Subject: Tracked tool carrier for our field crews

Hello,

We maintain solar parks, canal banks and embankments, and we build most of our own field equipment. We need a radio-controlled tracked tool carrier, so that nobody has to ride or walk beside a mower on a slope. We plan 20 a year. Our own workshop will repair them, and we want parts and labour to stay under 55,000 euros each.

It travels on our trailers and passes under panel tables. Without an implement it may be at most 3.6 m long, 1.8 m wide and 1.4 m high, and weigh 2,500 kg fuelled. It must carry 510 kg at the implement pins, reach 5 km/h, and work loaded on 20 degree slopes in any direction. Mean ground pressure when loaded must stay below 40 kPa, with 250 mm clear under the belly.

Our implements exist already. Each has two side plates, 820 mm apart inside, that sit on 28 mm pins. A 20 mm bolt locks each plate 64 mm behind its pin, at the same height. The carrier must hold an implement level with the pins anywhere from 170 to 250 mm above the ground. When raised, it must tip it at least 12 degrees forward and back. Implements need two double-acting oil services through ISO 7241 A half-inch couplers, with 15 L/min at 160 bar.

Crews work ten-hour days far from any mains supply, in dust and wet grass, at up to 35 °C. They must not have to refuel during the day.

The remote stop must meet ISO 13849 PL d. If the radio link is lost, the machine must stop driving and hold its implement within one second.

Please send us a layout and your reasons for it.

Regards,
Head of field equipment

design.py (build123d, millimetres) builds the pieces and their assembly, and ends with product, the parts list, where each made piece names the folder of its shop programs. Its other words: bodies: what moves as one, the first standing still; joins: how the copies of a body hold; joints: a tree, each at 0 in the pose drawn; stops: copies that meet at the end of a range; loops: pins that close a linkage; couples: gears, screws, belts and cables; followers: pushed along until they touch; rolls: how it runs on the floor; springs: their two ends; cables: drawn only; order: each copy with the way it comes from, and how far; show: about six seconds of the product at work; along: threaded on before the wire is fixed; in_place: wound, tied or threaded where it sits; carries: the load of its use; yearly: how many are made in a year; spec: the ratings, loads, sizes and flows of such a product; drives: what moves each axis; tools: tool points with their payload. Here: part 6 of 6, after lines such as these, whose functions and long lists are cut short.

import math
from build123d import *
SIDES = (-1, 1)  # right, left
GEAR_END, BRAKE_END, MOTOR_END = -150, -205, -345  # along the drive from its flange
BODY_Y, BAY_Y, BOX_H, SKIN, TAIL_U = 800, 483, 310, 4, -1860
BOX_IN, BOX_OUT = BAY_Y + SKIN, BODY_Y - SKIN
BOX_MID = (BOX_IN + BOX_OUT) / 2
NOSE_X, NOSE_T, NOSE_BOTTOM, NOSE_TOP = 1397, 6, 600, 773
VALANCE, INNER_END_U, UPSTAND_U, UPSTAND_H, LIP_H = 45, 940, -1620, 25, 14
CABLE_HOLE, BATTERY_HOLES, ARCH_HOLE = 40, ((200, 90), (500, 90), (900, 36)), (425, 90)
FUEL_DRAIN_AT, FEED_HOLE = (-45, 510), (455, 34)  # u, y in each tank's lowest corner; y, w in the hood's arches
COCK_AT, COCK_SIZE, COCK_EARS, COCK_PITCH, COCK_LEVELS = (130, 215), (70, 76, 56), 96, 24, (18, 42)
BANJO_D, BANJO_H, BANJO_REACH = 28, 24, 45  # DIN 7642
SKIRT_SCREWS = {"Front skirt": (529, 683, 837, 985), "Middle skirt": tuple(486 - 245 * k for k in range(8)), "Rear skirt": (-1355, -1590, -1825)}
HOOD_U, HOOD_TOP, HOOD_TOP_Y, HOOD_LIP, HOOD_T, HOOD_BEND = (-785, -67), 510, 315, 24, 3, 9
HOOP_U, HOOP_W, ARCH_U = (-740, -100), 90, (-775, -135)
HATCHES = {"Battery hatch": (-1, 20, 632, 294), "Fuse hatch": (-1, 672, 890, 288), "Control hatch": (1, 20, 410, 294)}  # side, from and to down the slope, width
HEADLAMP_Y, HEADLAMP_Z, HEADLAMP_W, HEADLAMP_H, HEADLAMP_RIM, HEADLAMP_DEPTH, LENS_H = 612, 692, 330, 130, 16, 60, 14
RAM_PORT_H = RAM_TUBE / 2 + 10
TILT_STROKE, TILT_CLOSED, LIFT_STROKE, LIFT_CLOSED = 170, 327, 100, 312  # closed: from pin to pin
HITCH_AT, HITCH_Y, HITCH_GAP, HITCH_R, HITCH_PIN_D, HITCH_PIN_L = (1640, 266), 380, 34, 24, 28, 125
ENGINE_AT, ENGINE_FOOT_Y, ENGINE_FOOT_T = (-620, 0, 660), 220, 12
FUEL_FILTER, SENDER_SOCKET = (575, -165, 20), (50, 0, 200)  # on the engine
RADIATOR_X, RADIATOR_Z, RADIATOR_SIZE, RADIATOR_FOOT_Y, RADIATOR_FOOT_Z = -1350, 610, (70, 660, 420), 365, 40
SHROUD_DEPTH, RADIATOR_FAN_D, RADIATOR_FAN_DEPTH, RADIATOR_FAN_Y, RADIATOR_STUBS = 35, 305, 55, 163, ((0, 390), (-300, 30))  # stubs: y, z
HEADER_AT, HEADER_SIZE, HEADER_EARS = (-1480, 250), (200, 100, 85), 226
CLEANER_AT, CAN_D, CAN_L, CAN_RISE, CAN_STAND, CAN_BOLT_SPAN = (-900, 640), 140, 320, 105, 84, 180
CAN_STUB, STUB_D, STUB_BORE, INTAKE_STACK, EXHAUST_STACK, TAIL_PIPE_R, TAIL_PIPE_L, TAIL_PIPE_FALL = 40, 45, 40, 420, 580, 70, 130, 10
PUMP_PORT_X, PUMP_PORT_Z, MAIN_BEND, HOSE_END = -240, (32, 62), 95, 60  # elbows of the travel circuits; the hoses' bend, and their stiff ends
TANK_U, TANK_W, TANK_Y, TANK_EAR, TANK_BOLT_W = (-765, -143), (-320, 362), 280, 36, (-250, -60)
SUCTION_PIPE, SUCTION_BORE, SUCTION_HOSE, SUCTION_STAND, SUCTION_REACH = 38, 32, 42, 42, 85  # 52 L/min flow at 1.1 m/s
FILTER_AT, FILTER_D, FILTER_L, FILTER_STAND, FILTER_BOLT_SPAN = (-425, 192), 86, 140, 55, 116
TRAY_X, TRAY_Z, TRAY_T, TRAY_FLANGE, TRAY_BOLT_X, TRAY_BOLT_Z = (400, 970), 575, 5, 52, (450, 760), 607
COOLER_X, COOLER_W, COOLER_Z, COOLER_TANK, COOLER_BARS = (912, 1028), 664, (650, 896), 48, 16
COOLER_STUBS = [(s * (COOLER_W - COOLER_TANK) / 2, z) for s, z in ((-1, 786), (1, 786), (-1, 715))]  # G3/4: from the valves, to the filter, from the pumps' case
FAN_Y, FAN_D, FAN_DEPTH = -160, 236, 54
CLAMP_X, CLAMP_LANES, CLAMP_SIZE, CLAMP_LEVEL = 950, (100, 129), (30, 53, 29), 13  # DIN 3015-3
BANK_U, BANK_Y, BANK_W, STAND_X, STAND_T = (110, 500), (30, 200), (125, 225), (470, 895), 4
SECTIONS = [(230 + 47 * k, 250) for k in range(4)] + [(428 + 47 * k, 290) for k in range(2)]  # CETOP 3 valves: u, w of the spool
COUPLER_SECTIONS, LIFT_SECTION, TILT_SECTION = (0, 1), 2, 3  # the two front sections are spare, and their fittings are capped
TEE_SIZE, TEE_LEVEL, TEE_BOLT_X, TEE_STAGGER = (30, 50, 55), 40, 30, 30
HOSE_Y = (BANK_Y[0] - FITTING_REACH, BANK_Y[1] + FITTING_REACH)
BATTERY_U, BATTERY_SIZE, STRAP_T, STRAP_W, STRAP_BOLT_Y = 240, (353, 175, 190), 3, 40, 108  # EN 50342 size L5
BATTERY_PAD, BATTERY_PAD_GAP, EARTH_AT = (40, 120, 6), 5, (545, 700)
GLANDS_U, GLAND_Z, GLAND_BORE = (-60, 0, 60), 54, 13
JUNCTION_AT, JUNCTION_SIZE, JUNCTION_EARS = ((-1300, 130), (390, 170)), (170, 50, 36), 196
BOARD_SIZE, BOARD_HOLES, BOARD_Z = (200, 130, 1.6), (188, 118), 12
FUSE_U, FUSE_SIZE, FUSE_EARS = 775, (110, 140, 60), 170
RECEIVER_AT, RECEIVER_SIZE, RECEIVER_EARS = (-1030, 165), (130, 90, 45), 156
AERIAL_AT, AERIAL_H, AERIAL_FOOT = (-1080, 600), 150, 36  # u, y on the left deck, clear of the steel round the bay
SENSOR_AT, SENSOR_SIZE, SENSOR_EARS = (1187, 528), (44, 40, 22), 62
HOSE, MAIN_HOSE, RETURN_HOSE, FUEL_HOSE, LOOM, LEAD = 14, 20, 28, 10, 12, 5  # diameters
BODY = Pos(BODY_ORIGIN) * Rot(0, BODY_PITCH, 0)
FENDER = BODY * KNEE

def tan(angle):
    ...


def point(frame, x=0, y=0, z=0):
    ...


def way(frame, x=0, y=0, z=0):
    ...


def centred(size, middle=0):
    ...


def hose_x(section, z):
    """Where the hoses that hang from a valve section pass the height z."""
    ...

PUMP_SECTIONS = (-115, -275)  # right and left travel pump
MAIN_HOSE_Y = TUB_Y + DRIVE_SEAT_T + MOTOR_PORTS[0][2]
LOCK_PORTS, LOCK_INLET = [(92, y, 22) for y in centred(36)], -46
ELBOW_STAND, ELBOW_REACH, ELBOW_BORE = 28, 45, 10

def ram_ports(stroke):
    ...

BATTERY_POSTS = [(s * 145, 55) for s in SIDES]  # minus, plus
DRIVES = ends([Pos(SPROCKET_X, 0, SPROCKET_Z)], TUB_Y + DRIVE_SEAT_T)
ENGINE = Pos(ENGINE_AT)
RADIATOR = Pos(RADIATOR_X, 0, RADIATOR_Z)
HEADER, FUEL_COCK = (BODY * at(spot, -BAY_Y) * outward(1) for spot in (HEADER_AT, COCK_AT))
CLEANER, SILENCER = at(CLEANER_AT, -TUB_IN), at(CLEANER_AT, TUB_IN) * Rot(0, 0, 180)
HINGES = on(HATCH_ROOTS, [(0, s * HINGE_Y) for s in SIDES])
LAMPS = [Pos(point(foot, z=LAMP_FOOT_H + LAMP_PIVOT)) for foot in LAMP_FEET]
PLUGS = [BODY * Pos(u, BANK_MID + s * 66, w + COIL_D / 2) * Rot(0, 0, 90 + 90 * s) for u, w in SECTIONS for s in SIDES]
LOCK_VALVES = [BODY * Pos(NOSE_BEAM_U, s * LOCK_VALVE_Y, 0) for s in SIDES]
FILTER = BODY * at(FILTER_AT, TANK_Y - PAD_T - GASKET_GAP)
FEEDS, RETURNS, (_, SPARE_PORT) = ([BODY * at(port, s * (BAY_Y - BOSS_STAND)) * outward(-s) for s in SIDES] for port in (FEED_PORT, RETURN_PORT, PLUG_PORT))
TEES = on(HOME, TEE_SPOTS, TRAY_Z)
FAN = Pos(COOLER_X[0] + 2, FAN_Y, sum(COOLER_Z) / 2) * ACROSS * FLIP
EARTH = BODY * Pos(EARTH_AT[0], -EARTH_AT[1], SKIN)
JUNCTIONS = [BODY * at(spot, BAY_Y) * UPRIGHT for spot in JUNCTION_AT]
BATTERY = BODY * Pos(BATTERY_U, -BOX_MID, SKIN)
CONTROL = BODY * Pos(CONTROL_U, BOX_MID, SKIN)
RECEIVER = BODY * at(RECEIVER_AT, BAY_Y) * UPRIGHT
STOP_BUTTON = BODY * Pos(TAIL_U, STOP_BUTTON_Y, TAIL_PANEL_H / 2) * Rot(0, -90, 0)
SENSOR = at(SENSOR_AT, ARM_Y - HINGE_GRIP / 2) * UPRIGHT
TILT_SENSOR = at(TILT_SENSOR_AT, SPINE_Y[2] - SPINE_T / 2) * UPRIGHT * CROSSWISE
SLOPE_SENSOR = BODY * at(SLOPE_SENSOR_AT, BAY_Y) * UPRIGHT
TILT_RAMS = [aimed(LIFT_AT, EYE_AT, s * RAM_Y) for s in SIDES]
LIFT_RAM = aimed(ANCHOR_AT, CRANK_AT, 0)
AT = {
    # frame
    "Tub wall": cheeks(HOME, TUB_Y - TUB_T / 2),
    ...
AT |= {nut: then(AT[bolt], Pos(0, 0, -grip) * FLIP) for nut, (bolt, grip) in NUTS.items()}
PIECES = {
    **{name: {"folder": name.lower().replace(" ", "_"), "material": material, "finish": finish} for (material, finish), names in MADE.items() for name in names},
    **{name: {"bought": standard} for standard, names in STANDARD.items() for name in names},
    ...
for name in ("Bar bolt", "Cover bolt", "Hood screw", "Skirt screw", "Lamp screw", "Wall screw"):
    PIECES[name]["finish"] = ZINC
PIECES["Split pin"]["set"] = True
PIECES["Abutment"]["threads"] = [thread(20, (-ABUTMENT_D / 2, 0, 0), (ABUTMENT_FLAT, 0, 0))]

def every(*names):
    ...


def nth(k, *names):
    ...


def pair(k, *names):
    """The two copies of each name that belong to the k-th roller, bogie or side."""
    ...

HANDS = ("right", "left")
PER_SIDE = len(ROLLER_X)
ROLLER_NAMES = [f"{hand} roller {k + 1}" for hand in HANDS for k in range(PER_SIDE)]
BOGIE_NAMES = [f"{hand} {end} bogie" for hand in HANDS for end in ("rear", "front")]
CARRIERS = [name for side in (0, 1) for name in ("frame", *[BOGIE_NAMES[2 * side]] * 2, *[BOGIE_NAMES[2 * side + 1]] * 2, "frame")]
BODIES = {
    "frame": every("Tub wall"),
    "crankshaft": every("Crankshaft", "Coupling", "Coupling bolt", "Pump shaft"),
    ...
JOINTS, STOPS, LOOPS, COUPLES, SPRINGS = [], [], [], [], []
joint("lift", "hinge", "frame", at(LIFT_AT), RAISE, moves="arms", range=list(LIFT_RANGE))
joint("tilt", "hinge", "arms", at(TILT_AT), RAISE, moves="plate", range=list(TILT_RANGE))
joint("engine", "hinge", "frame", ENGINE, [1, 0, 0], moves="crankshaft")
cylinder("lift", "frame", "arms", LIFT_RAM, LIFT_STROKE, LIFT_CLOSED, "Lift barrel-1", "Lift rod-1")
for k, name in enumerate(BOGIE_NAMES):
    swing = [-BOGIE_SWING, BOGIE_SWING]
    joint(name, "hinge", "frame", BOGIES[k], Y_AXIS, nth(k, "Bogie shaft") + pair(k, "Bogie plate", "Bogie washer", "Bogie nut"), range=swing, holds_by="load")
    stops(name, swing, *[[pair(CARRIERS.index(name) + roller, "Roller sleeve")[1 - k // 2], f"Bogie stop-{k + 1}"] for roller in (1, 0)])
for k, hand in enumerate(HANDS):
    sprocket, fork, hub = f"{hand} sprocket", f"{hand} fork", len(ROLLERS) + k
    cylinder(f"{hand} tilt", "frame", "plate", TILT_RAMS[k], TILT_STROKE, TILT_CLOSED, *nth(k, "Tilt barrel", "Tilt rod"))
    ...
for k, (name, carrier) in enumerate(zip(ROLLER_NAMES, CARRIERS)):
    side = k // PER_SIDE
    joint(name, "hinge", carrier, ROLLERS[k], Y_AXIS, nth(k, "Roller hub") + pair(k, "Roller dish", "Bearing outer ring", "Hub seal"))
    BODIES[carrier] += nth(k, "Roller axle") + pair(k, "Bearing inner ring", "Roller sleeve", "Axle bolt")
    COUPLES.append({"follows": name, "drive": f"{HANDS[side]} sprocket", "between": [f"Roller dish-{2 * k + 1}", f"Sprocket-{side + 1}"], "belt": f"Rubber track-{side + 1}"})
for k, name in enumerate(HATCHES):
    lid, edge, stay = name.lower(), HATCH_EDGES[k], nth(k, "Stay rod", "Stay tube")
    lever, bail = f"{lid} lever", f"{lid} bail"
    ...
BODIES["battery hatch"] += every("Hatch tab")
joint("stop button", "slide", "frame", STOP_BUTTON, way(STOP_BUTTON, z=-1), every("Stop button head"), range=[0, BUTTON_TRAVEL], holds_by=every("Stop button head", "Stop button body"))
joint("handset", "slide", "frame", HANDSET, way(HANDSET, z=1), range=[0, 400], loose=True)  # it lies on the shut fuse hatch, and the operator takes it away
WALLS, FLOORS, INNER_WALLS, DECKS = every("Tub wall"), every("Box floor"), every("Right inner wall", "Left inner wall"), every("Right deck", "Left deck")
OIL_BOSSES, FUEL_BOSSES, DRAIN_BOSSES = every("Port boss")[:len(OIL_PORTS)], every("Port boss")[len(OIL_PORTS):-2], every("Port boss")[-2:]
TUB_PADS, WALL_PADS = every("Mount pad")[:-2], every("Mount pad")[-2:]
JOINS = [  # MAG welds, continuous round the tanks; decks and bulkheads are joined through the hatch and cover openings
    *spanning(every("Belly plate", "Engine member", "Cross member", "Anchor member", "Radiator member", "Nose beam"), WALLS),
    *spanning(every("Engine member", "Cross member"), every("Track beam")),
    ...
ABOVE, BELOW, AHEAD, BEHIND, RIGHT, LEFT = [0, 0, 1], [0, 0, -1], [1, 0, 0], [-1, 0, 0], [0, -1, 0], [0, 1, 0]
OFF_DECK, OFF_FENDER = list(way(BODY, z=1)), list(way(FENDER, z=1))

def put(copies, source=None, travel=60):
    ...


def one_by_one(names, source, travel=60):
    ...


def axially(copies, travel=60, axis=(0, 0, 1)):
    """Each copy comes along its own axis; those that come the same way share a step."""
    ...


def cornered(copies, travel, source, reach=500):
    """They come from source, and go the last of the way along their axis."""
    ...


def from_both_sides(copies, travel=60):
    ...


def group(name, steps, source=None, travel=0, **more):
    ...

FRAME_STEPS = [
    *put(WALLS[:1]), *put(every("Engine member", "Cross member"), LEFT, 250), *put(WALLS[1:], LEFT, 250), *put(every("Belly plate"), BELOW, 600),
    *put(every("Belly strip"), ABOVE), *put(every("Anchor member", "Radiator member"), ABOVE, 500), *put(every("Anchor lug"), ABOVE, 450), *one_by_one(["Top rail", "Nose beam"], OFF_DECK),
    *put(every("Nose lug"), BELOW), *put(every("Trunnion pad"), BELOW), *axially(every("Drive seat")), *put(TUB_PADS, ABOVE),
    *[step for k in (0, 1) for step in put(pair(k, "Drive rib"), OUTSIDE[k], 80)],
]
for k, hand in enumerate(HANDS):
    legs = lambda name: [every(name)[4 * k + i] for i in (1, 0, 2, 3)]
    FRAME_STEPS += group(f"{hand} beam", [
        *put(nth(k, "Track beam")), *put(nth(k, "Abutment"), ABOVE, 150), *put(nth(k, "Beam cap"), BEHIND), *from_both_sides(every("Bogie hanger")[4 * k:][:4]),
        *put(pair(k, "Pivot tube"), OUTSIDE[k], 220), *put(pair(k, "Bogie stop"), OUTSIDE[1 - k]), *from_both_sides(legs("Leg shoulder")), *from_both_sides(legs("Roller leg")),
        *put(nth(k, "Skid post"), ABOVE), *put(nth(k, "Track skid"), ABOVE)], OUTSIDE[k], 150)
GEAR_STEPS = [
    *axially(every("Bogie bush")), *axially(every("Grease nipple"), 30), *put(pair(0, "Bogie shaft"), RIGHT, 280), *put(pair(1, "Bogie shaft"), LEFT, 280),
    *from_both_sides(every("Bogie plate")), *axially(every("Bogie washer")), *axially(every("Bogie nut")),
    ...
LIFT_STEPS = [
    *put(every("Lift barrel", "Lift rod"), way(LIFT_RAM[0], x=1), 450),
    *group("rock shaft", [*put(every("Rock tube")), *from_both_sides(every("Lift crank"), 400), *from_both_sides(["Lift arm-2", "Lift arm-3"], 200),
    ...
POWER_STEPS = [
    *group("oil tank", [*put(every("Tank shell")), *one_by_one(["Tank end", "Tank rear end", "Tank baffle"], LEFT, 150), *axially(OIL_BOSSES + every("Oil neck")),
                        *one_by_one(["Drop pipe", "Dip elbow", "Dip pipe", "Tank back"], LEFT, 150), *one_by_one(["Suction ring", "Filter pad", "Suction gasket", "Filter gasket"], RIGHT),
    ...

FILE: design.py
BODY_STEPS = [
    *group("body", [
        *put(every("Front plate")), *put(every("Grille fin"), AHEAD), *put(FLOORS, BEHIND), *put(every("Battery stop"), OFF_DECK),
        *put(INNER_WALLS, OFF_DECK), *axially(FUEL_BOSSES + DRAIN_BOSSES + WALL_PADS), *axially(every("Header nut", "Fuel cock nut", "Slope sensor nut", "Wall nut")),
        *axially(every("Strap nut", "Earth nut", "Fuse box nut", "Control box nut", "Receiver nut", "Junction nut")), *put(every("Box bulkhead"), OFF_DECK, 350),
        *from_both_sides(every("Outer wall")), *put(DECKS[:1], ABOVE), *group("left deck", put(DECKS[1:]) + axially(every("Aerial nut")), ABOVE, 60),
        *put(every("Tail panel", "Hood arch"), OFF_DECK, 350),
        *put(every("Hood hoop", "Cover ring", "Lamp foot"), OFF_DECK), *axially(every("Hood nut"), 20), *put(every("Coupler bracket"), BELOW),
        *[step for k in range(len(HINGES)) for step in put(nth(k, "Hinge fixed half", "Hinge moving half"), OFF_FENDER)],
        *cornered([*every("Fuel elbow"), "Screw plug-2"], 150, BELOW), *axially(pair(1, "Screw plug")),
        *cornered(every("Fuel banjo"), 150, BELOW), *cornered(every("Banjo bolt"), 150, BELOW)], OFF_DECK, 600),
    *axially(every("Body bolt")), *axially(every("Grommet", "Feed grommet"), 20),
    *axially(every("Radiator mount")), *put(every("Radiator"), ABOVE, 600), *axially(pair(0, "Radiator bolt"), 500), *axially(pair(1, "Radiator bolt")),
    *axially(every("Quick coupler")), *axially(every("Coupler nut"), 14), *axially(every("Dust cap")), *axially(every("Coupler elbow"), 14),
    *put(every("Battery"), OFF_DECK, 330), *group("strap", put(every("Battery strap")) + put(every("Battery pad"), way(BODY, z=-1), 220), OFF_DECK, 330),
    *one_by_one(["Strap bolt", "Earth lug", "Earth bolt", "Fuse box", "Fuse box bolt", "Control box", "Control box bolt", "Control board", "Board screw", "Control lid", "Lid screw"], OFF_DECK, 330),
    *axially(every("Receiver", "Junction box", "Header tank", "Fuel cock", "Slope sensor", "Aerial"), 20),
    *axially(every("Receiver bolt", "Junction bolt", "Header bolt", "Fuel cock bolt", "Slope sensor bolt", "Wall screw"), 20), *axially(every("Stop button body", "Stop button head")),
    *one_by_one(["Stop button nut", "Stop button contacts"], way(BODY, x=1), 30),
    *[step for k in (0, 1) for step in put(nth(k, "Headlamp housing", "Headlamp lens"), AHEAD, 80)], *axially(every("Headlamp screw")),
    *one_by_one(["Lamp yoke", "Yoke bolt"], OFF_FENDER), *cornered(every("Yoke nut"), 11, way(FENDER, x=1), 100),
    *[step for k in (0, 1) for step in put(nth(k, "Work lamp", "Lamp reflector", "Lamp glass"), AHEAD)], *axially(every("Lamp screw")),
    *put(every("Cover gasket"), OFF_DECK), *[step for k, hand in enumerate(HANDS) for step in group(f"{hand} filler", put(nth(k, "Filler cover")) + axially(nth(k, "Filler neck")), OFF_DECK, 60)],
    *one_by_one(["Sender cover", "Plain cover", "Cover bolt", "Sender gasket", "Level sender", "Sender washer", "Sender screw", "Filler cap", "Hood"], OFF_DECK, 330),
    *axially(every("Hood screw")), *axially(every("Oil cap"), 330),
    *put(every("Latch keeper"), OFF_FENDER),
    *[{"put": nth(k, "Stay bracket", "Stay tube", "Stay rod", "Stay lug"), "path": [[0, 12, 0], list(way(FENDER, z=130))]} for k in range(len(HATCHES))],
    *[step for k, name in enumerate(HATCHES) for step in group(
        name.lower(), put(every(name)) + axially(nth(k, "Toggle latch", "Latch lever", "Latch bail")), path=[list(way(FENDER, x=6)), list(way(FENDER, z=60))])],
    *put(every("Hatch tab"), RIGHT),
    *[step for name in SKIRT_SCREWS for step in from_both_sides(every(name))], *axially(every("Skirt washer")), *axially(every("Skirt screw")), *axially(every("Skirt nut"), 14),
    *one_by_one(["Belly cover", "Belly bolt"], BELOW), *put(BODIES["handset"], OFF_FENDER),
]

# Hoses and cables

CABLES = []


def hull_at(u, y, w):
    return point(BODY, u, y, w)


def leaving(frame, start, heading, length):
    """A port or terminal in its frame, and the corner that lies straight out from it."""
    return [point(frame, *start), point(frame, *start) + way(frame, *heading) * length]


def elbow_end(name, k, length):
    return leaving(AT[name][k], (ELBOW_REACH, 0, ELBOW_STAND), (1, 0, 0), length)


def suction_end(length):
    return leaving(AT["Suction elbow"][0], (SUCTION_REACH, 0, SUCTION_STAND), (1, 0, 0), length)


def through_tank(fluid, inlet, outlet):
    return {"of": fluid, "bar": 0.1, "in": list(inlet[1]), "out": list(outlet[1]), "bore": 8}


def hanging(section, y, z):
    """From a port of the valve bank down to the height z."""
    return [hull_at(SECTIONS[section][0], y, BANK_W[1] - 62), (hose_x(section, z), y, z)]


def lay(diameter, *corners, finish="black rubber", onto="frame", radius=0, via=()):
    """A run through these corners, rounded to four diameters or that radius where there is room. Its end may be on a moving body, after points on others."""
    spots = [Vector(corner) for corner in corners]
    legs = [b - a for a, b in zip(spots, spots[1:])]
    wanted = [0, *[(radius or 4 * diameter) * tan(a.get_angle(b) / 2) for a, b in zip(legs, legs[1:])], 0]
    shares = [min(1, (leg.length - 2) / max(a + b, 1)) for leg, a, b in zip(legs, wanted, wanted[1:])]
    through = [["frame", spots[0], legs[0]]]
    for k in range(1, len(legs)):
        back = wanted[k] * min(shares[k - 1], shares[k])
        through += [["frame", spots[k] + leg.normalized() * s * max(back, 1), leg] for s, leg in zip(SIDES, legs[k - 1:])]
    through.append([onto, spots[-1], legs[-1]])
    if onto != "frame":
        through[-3:-1] = [[body, Vector(spot), Vector(heading)] for body, spot, heading in via]  # the last bend hangs free
    CABLES.append({"d": diameter, "finish": finish, "through": [[body, list(spot), list(leg.normalized())] for body, spot, leg in through]})


# Travel circuits: closed loops A and B in compact DN12 hose for 350 bar, each a U with straight ends; brake release and drains
PORT_BLOCK_Z = ENGINE_AT[2] - 85
for s, drive in zip(SIDES, DRIVES):
    for z, rise, wider in zip(PUMP_PORT_Z, (25, -25), (0, 30)):
        elbow = leaving(ENGINE, (PUMP_PORT_X, s * MAIN_HOSE_Y, z), AHEAD, HOSE_END + MAIN_BEND + wider)
        port = point(drive, 86, -s * rise, MOTOR_END + 22)
        lay(MAIN_HOSE, *elbow, (elbow[1].X, port.Y, port.Z), port, radius=MAIN_BEND)
    lay(LOOM, (-835, s * 45, PORT_BLOCK_Z + 8), (-835, s * 100, PORT_BLOCK_Z + 8), *leaving(drive, (92, 0, BRAKE_END + 25), AHEAD, 80)[::-1])
DRAINS = [leaving(drive, (84, 0, BRAKE_END - 45), AHEAD, 125)[::-1] for drive in DRIVES]
DRAIN_Y = TANK_Y - ELBOW_STAND
lay(HOSE, *elbow_end("Tank elbow", 0, 45), (20, DRAIN_Y, 560), (-770, DRAIN_Y, 560), (-770, 125, 605), (-770, 58, 605))  # from the brake valve
lay(HOSE, *elbow_end("Tank elbow", 1, 456), (-720, DRAIN_Y, 540), *DRAINS[1])
lay(HOSE, *elbow_end("Tank elbow", 2, 458), (-680, DRAIN_Y, 520), (-680, DRAIN_Y, 410), (-680, -180, 410), *DRAINS[0])

# The pumps' case sends its 31 L/min of hot oil through cooler and filter, at 1.8 m/s
COOLER_PORTS = [leaving(Pos(COOLER_X[0] - 20, y, z), (), BEHIND, 500) for y, z in COOLER_STUBS]
lay(RETURN_HOSE, (-765, 0, PORT_BLOCK_Z), (-765, 0, 440), (-620, 0, 440), (-460, -160, 440), (30, -160, 440), (150, -308, 440), (290, -308, 715), COOLER_PORTS[2][0])

# Service circuit: tank, gear pumps, valve bank, cooler, filter, tank
lay(SUCTION_HOSE, *suction_end(135), (-280, 168, 600), (-480, 215, 625), (-670, 215, 645), (-800, 180, 660), (-1035, 180, 660), (-1035, 45, 660))
lay(MAIN_HOSE, (-1035, -45, 660), (-1035, -200, 660), (-900, -235, 597), (340, -235, 597), (340, 160, 597), *leaving(BODY, (BANK_U[0], 160, 150), BEHIND, 150)[::-1])
lay(MAIN_HOSE, *leaving(BODY, (BANK_U[0], 70, 145), BEHIND, 90), *COOLER_PORTS[0][::-1])
lay(RETURN_HOSE, *COOLER_PORTS[1], (270, 140, 680), *leaving(FILTER, (0, -FILTER_STAND, -FILTER_L), BELOW, 115)[::-1])

# Lift cylinder, both tilt cylinders from one section through tees and their lock valves, and the couplers for an implement
for y, x, level in zip(HOSE_Y, ram_ports(LIFT_STROKE), (545, 525)):
    port = leaving(LIFT_RAM[0], (x, 0, RAM_PORT_H), ABOVE, 70)
    lay(LOOM, *hanging(LIFT_SECTION, y, level), *port[::-1], onto="lift barrel")
for y, tee in zip(HOSE_Y, TEES):
    lay(HOSE, *hanging(TILT_SECTION, y, 745), *leaving(tee, (0, 0, TEE_SIZE[2]), ABOVE, 35)[::-1])
TILT_LOOPS = (([(1230, 345, 415), (1340, 400, 455)], 115), ([(1210, 360, 540), (1265, 465, 565)], 55))  # slack for the lowest lift: corners, and the rise from the port
for s, hand, valve, (barrel, _) in zip(SIDES, HANDS, LOCK_VALVES, TILT_RAMS):
    for tee, across, x, (slack, rise) in zip(TEES[::-1], (-18, 18), ram_ports(TILT_STROKE)[::-1], TILT_LOOPS):
        inlet = point(valve, LOCK_INLET, s * across, LOCK_PORTS[0][2])
        lay(HOSE, *leaving(tee, (0, s * TEE_SIZE[1] / 2, TEE_LEVEL), (0, s, 0), 35), inlet - way(valve, x=inlet.X - tee.position.X), inlet)
        outlet = leaving(valve, (LOCK_PORTS[0][0], s * across, LOCK_PORTS[0][2]), AHEAD, 70)
        lay(LOOM, *outlet, *[(ahead, s * y, z) for ahead, y, z in slack], *leaving(barrel, (x, 0, RAM_PORT_H), ABOVE, rise)[::-1], onto=f"{hand} tilt barrel")
for k, (s, section) in enumerate(zip(SIDES, COUPLER_SECTIONS)):
    for end, (y, lane, shift) in enumerate(zip(HOSE_Y, CLAMP_LANES, ((0, -45), (30, 30))[k])):
        down, inlet = hanging(section, y, TRAY_Z + CLAMP_LEVEL), elbow_end("Coupler elbow", 2 * k + end, 40)
        lay(HOSE, *down, *[(x, s * lane, TRAY_Z + CLAMP_LEVEL) for x in (down[1][0] + shift, TRAY_X[1] + 5)], (1100, s * lane, TRAY_Z + 5),
            (inlet[1].X, s * lane, 603), (inlet[1].X, s * 590, 603), *inlet[::-1])

# Coolant: the top hose rises to the radiator; head and radiator bleed into the header tank, which fills the bottom of the core
SHROUD_X = RADIATOR_SIZE[0] / 2 + SHROUD_DEPTH
TOP_STUB, BOTTOM_STUB = (leaving(RADIATOR, (SHROUD_X + 30, y, z), AHEAD, 150) for y, z in RADIATOR_STUBS)
lay(32, (-515, 60, 980), (-900, 60, 980), *TOP_STUB[::-1])
lay(32, *BOTTOM_STUB, (-960, -274, 640), (-190, -274, 640), (-190, -125, 640))
lay(8, (-515, -60, 1002), (-700, -60, 1010), *leaving(HEADER, (HEADER_SIZE[0] / 2, -30, 45), AHEAD, 120)[::-1])
lay(8, *leaving(RADIATOR, (SHROUD_X, -300, RADIATOR_SIZE[2] - 14), AHEAD, 32), *leaving(HEADER, (-HEADER_SIZE[0] / 2, -30, 45), BEHIND, 36)[::-1])
lay(MAIN_HOSE, *leaving(HEADER, (-50, HEADER_SIZE[1] / 2, 55), LEFT, 110), *leaving(RADIATOR, (SHROUD_X, -250, 30), AHEAD, 130)[::-1])
lay(40, (-415, -150, 970), (-552, -150, 970), *leaving(CLEANER, (CAN_L / 2 + CAN_STUB, CAN_STAND, CAN_RISE), AHEAD, 137)[::-1])  # intake air


# Fuel: each tank's feed and return go to the cock, and from there to the engine's filter and injection pump
def cock_port(row, level, length):
    return leaving(FUEL_COCK, (-COCK_SIZE[0] / 2, row * COCK_PITCH, COCK_LEVELS[level]), BEHIND, length)


def banjo_end(k, length):
    return leaving(FEEDS[k], (BANJO_REACH, 0, BANJO_H / 2), AHEAD, length)


def fuel_feed(k, u):
    """From a tank forward through the hood's front arch to u."""
    return [*banjo_end(k, 40), *[hull_at(along, SIDES[k] * FEED_HOLE[0], FEED_HOLE[1]) for along in (ARCH_U[1] - 60, u)]]


lay(FUEL_HOSE, *fuel_feed(0, -80), hull_at(40, -465, FEED_HOLE[1]), *cock_port(1, 0, 55)[::-1])
lay(FUEL_HOSE, *fuel_feed(1, -5), (369, 345, 730), (369, 345, 470), (369, -345, 470), (369, -345, 880), *cock_port(1, 1, 50)[::-1])
lay(FUEL_HOSE, *elbow_end("Fuel elbow", 0, 35), *cock_port(-1, 1, 35)[::-1])
lay(FUEL_HOSE, *elbow_end("Fuel elbow", 1, 80), (305, 380, 760), (305, 380, 510), (335, -365, 510), (335, -365, 910), *cock_port(0, 1, 80)[::-1])
lay(FUEL_HOSE, *cock_port(0, 0, 150), hull_at(-95, -330, 170), (150, -320, 800), *leaving(ENGINE * Pos(FUEL_FILTER), (38,), AHEAD, 70)[::-1])
lay(FUEL_HOSE, *cock_port(-1, 0, 165), hull_at(-110, -330, 200), (-243, -280, 880), (-243, -270, 790), (-243, -185, 790))


# Battery, fuse box, engine and fans
def from_fuse_box(u, w, du, dw):
    """Out of the right side box by its middle grommet, and aft through the hood's front arch; du, dw: the place in the bundle."""
    hole, level, lane = BATTERY_HOLES[1][0] + du, BATTERY_HOLES[1][1] + dw, du - ARCH_HOLE[0]
    return [*leaving(BODY, (FUSE_U + u, FUSE_SIZE[1] / 2 - BOX_MID, w), LEFT, 45 + du), hull_at(hole + 90, -535 - du, level), hull_at(hole, -535 - du, level),
            hull_at(hole, lane, level), hull_at(ARCH_U[1] - 60, lane, level)]


MINUS, PLUS = (BATTERY * Pos(*post, BATTERY_SIZE[2] - 12) for post in BATTERY_POSTS)
lay(LOOM, *leaving(PLUS, (9,), AHEAD, 90), *leaving(BODY, (FUSE_U - FUSE_SIZE[0] / 2, -610, 35), BEHIND, 90)[::-1], finish="red plastic")
lay(LOOM, *leaving(MINUS, (0, 9), LEFT, 48), hull_at(BATTERY_HOLES[0][0], -530, 84), hull_at(BATTERY_HOLES[0][0], -438, 84), hull_at(60, -434, 90), hull_at(-190, -434, 90),
    (100, -440, 765), (20, -370, 745), (-10, -100, 720), (-90, -100, 720))
lay(LOOM, *leaving(MINUS, (-9,), BEHIND, 60), hull_at(26, -775, 180), hull_at(430, -775, 180), *leaving(BODY, (FUSE_U - FUSE_SIZE[0] / 2, -690, 45), BEHIND, 90)[::-1])
lay(LOOM, point(EARTH, 42, 0, 7.5), point(EARTH, FUSE_U - FUSE_SIZE[0] / 2 - EARTH_AT[0], 0, 7.5))
lay(6, *leaving(BODY, (FUSE_U + FUSE_SIZE[0] / 2, -582, 30), AHEAD, 65), hull_at(BATTERY_HOLES[2][0] - 5, -450, 30), hull_at(425, -450, 20), hull_at(425, -335, 88),
    *leaving(FAN, (0, 0, FAN_DEPTH), ABOVE, 58)[::-1])
lay(LOOM, *from_fuse_box(-40, 50, 0, 9), (100, -380, 830), (-150, -250, 720), (-230, -180, 720), (-330, -180, 720), finish="red plastic")
lay(9, *from_fuse_box(-35, 12, 0, -10), (-200, -310, 840), (-290, -290, 840), (-290, -185, 840))
FAN_PLUGS = [leaving(RADIATOR, (SHROUD_X + RADIATOR_FAN_DEPTH + 15, y, RADIATOR_SIZE[2] / 2), AHEAD, 36) for y in (*centred(40, -RADIATOR_FAN_Y), RADIATOR_FAN_Y)]
lay(8, *from_fuse_box(25, 12, 11, -1), hull_at(ARCH_U[0] - 60, 10 - ARCH_HOLE[0], ARCH_HOLE[1]), (-1090, -390, 870), *FAN_PLUGS[0][::-1])
lay(6, *FAN_PLUGS[1], *FAN_PLUGS[2][::-1])
lay(8, (-220, -195, 830), (-250, -195, 825), (-360, -245, 780), (-360, -245, 720), (-360, -200, 720), finish="red plastic")

# The control board's three looms
SOCKET_Y = -45
BOARD_ENDS = [[point(CONTROL, u, y, z) for y, z in ((SOCKET_Y, BOARD_Z + BOARD_SIZE[2]), (SOCKET_Y, GLAND_Z), (ARCH_HOLE[0] - BOX_MID, GLAND_Z))] for u in GLANDS_U]
REAR_BOX, VALVE_BOX = JUNCTIONS
BOX_END, BOX_FACE = JUNCTION_SIZE[0] / 2, JUNCTION_SIZE[2]
SENSOR_SOCKET = (0, 0, SENSOR_SIZE[2] + 14)
lay(LOOM, *BOARD_ENDS[0], hull_at(0, *ARCH_HOLE), hull_at(-1110, *ARCH_HOLE), *leaving(REAR_BOX, (BOX_END, 0, 22), AHEAD, 50)[::-1])
lay(LOOM, *BOARD_ENDS[1], *leaving(VALVE_BOX, (-BOX_END, 0, 22), BEHIND, 90)[::-1])
lay(LOOM, *BOARD_ENDS[2], hull_at(455, ARCH_HOLE[0], 70), hull_at(455, -290, 94), hull_at(491, -380, 70), hull_at(491, -440, 70), hull_at(491, -475, 90), hull_at(491, -660, 90),
    *leaving(BODY, (FUSE_U - FUSE_SIZE[0] / 2, -660, 35), BEHIND, 90)[::-1])

# Leads of the valve coils, pumps, sensors, receiver and stop button
for k, plug in enumerate(PLUGS):
    tip, bend = leaving(plug, (0, 30, 18), LEFT, 22)
    crest = bend + way(BODY, (-8, 8)[k % 2], 0, 42)
    lay(LEAD, tip, bend, crest, crest + (0, 140, -10), *leaving(VALVE_BOX, (12 * k - 60, 0, BOX_FACE), ABOVE, 40)[::-1])
lay(LEAD, *leaving(AT["Relief valve"][0], (0, 90, 105), LEFT, 60), *leaving(VALVE_BOX, (-72, 0, BOX_FACE), ABOVE, 40)[::-1])
lay(LEAD, *leaving(VALVE_BOX, (BOX_END, 0, 22), AHEAD, 250), (1100, 300, 760), (1130, 165, 680), *leaving(SENSOR, SENSOR_SOCKET, ABOVE, 30)[::-1], onto="arms")
lay(LEAD, *leaving(VALVE_BOX, (BOX_END, -10, 22), AHEAD, 240), (1090, 300, 750), (1100, 152, 680), (1150, 152, 570), *leaving(TILT_SENSOR, SENSOR_SOCKET, ABOVE, 30)[::-1], onto="plate",
    via=[("arms", (1220, 152, 505), AHEAD), ("arms", (1380, 152, 505), AHEAD), ("plate", point(TILT_SENSOR, 25, 0, SENSOR_SOCKET[2] + 25), BELOW)])
lay(LEAD, *leaving(REAR_BOX, (-20, 12, BOX_FACE), ABOVE, 25), *leaving(SLOPE_SENSOR, SENSOR_SOCKET, ABOVE, 25)[::-1])
lay(7, *leaving(REAR_BOX, (48, 12, BOX_FACE), ABOVE, 60), (-820, 0, 930), *leaving(ENGINE, SENDER_SOCKET, ABOVE, 60)[::-1])
lay(LEAD, *leaving(REAR_BOX, (78, 12, BOX_FACE), ABOVE, 35), *leaving(AT["Oil sender"][0], (0, 0, 30), ABOVE, 40)[::-1])
lay(LEAD, *leaving(RECEIVER, (40, RECEIVER_SIZE[1] / 2 + 14, 25), LEFT, 125), hull_at(RECEIVER_AT[0] + 40, BOX_IN + 25, BOX_H + UPSTAND_H + 10),
    *leaving(AT["Aerial"][0], (AERIAL_FOOT / 2, 0, 8), AHEAD, 70)[::-1])
for k, (x, s) in enumerate((x, s) for x in PUMP_SECTIONS for s in SIDES):
    coil = leaving(ENGINE, (x, s * 85, 96), (0, s, 0), 30)
    lay(LEAD, *leaving(REAR_BOX, ((60, 72, 12, 0)[k], 0, BOX_FACE), ABOVE, 60), coil[1] + (0, 0, 90), *coil[::-1])
lay(LEAD, *leaving(REAR_BOX, (36, 0, BOX_FACE), ABOVE, 60), *leaving(ENGINE, (sum(PUMP_SECTIONS) / 2, 0, 125), ABOVE, 60)[::-1])
for x, drive in zip((-72, -60), DRIVES):
    pick_up = leaving(drive, (-90, 0, BRAKE_END - 70), BEHIND, -x - 15)
    lay(LEAD, *leaving(REAR_BOX, (x, 0, BOX_FACE), ABOVE, 110 + x), (pick_up[1].X, 385, 880), (pick_up[1].X, 385, 540 - x), pick_up[1] + (0, 0, 65 - x), *pick_up[::-1])
lay(LEAD, *leaving(REAR_BOX, (70, -JUNCTION_SIZE[1] / 2, 20), RIGHT, 50), *leaving(RECEIVER, (0, -RECEIVER_SIZE[1] / 2 - 14, 25), RIGHT, 50)[::-1])
lay(LEAD, *leaving(REAR_BOX, (-BOX_END, 0, 22), BEHIND, 200), *leaving(STOP_BUTTON, (0, 5, -47), BELOW, 50)[::-1])
lay(4, *leaving(AT["Level sender"][0], (0, 11, 10), LEFT, 110), hull_at(-400, -500, BOX_H + 4), hull_at(HOOD_U[0] - 5, -520, BOX_H + 4), hull_at(HOOD_U[0] - 5, -300, BOX_H + 4),
    (-440, -150, 1125), (-440, 150, 1125), hull_at(HOOD_U[0] - 90, 420, BOX_H),
    *leaving(REAR_BOX, (70, JUNCTION_SIZE[1] / 2, 20), LEFT, 120)[::-1])

# Lamps: each headlamp feeds the work lamp above it
LAMP_BACK = NOSE_X + NOSE_T - HEADLAMP_DEPTH
lay(6, *leaving(BODY, (FUSE_U + FUSE_SIZE[0] / 2, -670, 35), AHEAD, 40), (LAMP_BACK - 40, -670, 680), (LAMP_BACK, -670, 680))
lay(6, *leaving(BODY, (FUSE_U + FUSE_SIZE[0] / 2, -600, 42), AHEAD, 75), hull_at(BATTERY_HOLES[2][0] + 5, -430, 42), (LAMP_BACK - 23, 600, 660), (LAMP_BACK, 600, 660))
for s, lamp in zip(SIDES, LAMPS):
    lay(LEAD, *leaving(lamp, (-26, 0, 5), BEHIND, 25), (1290, s * 520, 835), (1322, s * 465, 830), (1324, s * 465, 720), (1324, s * 560, 720), (LAMP_BACK, s * 560, 720))

product = {
    "name": "Driverless multi-function tracked vehicle",
    "yearly": 20,

    "pieces": PIECES,
    "bodies": BODIES,
    "joins": JOINS,
    "joints": JOINTS,
    "stops": STOPS,
    "loops": LOOPS,
    "couples": COUPLES,
    # The vehicle's weight presses each bogie's rollers onto the track, so the bogie takes the slope that the track lies at.
    "followers": [{"joint": name, "between": [f"Roller dish-{2 * CARRIERS.index(name) + 1}", f"Rubber track-{k // 2 + 1}"], "toward": -1} for k, name in enumerate(BOGIE_NAMES)],
    "springs": SPRINGS,
    # Rails: 12 V from the 95 Ah battery and the engine's 90 A alternator, through the isolator to the fuse box; from there, each behind its fuse,
    #   250 A to the starter, 40 A to the glow plugs, 20 A to each radiator fan (13 A), 15 A to the cooler's fan (8 A), 10 A to the lamps, and 3 A through
    #   the supply loom (J1) to the receiver and the board's LM78M05, which gives 5 V, 0.5 A to the processor and, through F1, the sensors.
    #   Behind the two main relays, in series: 5 A to the fuel solenoid, and 30 A on four pins of J1 to all coils (25 A at most, at 14.4 V).
    # Returns: one cable from the battery's minus to the engine, one to the fuse box's minus bus, where the second core of each lead and the earth bolt end.
    # Travel motors: two pump coils each, 1.5 A, drivers Q1 to Q4; their brakes' release valve, 1.5 A, Q5; rear loom (J3) and rear junction box.
    # By the same loom: speed pick-ups SPEED_R and SPEED_L, the body's SLOPE, fuel LEVEL, the engine's RPM, OIL_PRESSURE and COOLANT, the oil tank's
    #   OIL_HEAT and OIL_LEVEL, and the receiver's RADIO and REPORT, which sounds the handset's warning. An alarm of oil or coolant stops the engine.
    # Lift, tilt and implement: twelve valve coils and the unloader, 2.2 A, Q6 to Q18; valve loom (J2) and valve junction box.
    #   Inputs LIFT and TILT: LIFT less SLOPE is the arms' angle and TILT less LIFT the plate's, whatever the ground or the braking.
    # Lamps, starter, fuel solenoid, fans, glow plugs and main relays: relays in the fuse box, Q19 to Q24, supply loom (J1); the engine's lead carries its three.
    # Stop: the main relays' coils are in series with the stop button and the receiver's two stop contacts (STOP_A and STOP_B in J1 and J3), and with Q24.
    #   The button, the handset's stop key or half a second without radio cuts every coil and the fuel without the processor: the pumps centre,
    #   the spring brakes close and the valves lock the cylinders. The processor opens Q24 if an axis moves unbidden, and checks the relays by input RAIL.
    "cables": CABLES,
    "rolls": {"along": [1, 0, 0], "wheels": [[ROLLER_NAMES[k], f"Roller dish-{2 * k + 1}"] for k in (0, PER_SIDE)], "driven_by": ROLLER_NAMES[0]},
    "drives": [
        # 28 cm3 at 250 bar through 26:1 at 80 %, peak at 320 bar; 67 L/min gives 5 km/h.
        # The 33 kW give top speed up to 1,000 N m a side and rated torque up to 2.3 km/h: the board strokes the pumps back as RPM droops.
        *[{"joint": f"{hand} sprocket", "by": nth(k, "Motor case", "Motor barrel"), "rated": 2300, "peak": 2950, "speed": 555, "brake": True} for k, hand in enumerate(HANDS)],
        # 63 mm bore pushing at 160 bar, peak at 200 bar, on a lever of 130 to 140 mm; the brake is a load-holding valve
        {"joint": "lift", "by": ["Lift barrel-1", "Lift rod-1"], "rated": 6400, "peak": 8000, "speed": 11, "brake": True},
        # Two such cylinders, of which one is named, on a lever of 225 to 270 mm; the brakes are lock valves
        {"joint": "tilt", "by": ["Tilt barrel-1", "Tilt rod-1"], "rated": 17000, "peak": 21000, "speed": 11, "brake": True},
    ],
    "tools": [{"on": "Adapter bar-1", "at": [HITCH_AT[0], 0, HITCH_AT[1]], "payload_kg": 510}],
    "carries": [{"on": every("Hitch pin"), "newtons": 5000}],
    # Each endless track is levered on from the side while its idler is screwed back
    "order": [*FRAME_STEPS, *GEAR_STEPS, *LIFT_STEPS, {"put": every("Rubber track"), "in_place": "wound"}, *POWER_STEPS, *BODY_STEPS],
    "show": [
        {"light": True, "seconds": 0.3},
        {"move": {"lift": -13, "tilt": 12, "engine": 360}, "seconds": 1.2},
        {"move": {"right sprocket": 216, "left sprocket": 216, "engine": 720}, "seconds": 1.5},
        {"move": {"lift": 2, "tilt": -12, "engine": 1080}, "seconds": 2.2},
        {"move": {"lift": 0, "tilt": 0, "engine": 1440}, "seconds": 1.1},
    ],
    "spec": {
        "grams": 1880000,
        "volts": 12,
        "flows": [through_tank("oil", elbow_end("Tank elbow", 0, -4), suction_end(-4)),
                  *[through_tank("diesel", elbow_end("Fuel elbow", k, -4), banjo_end(k, -4)) for k in (0, 1)]],
    },
}
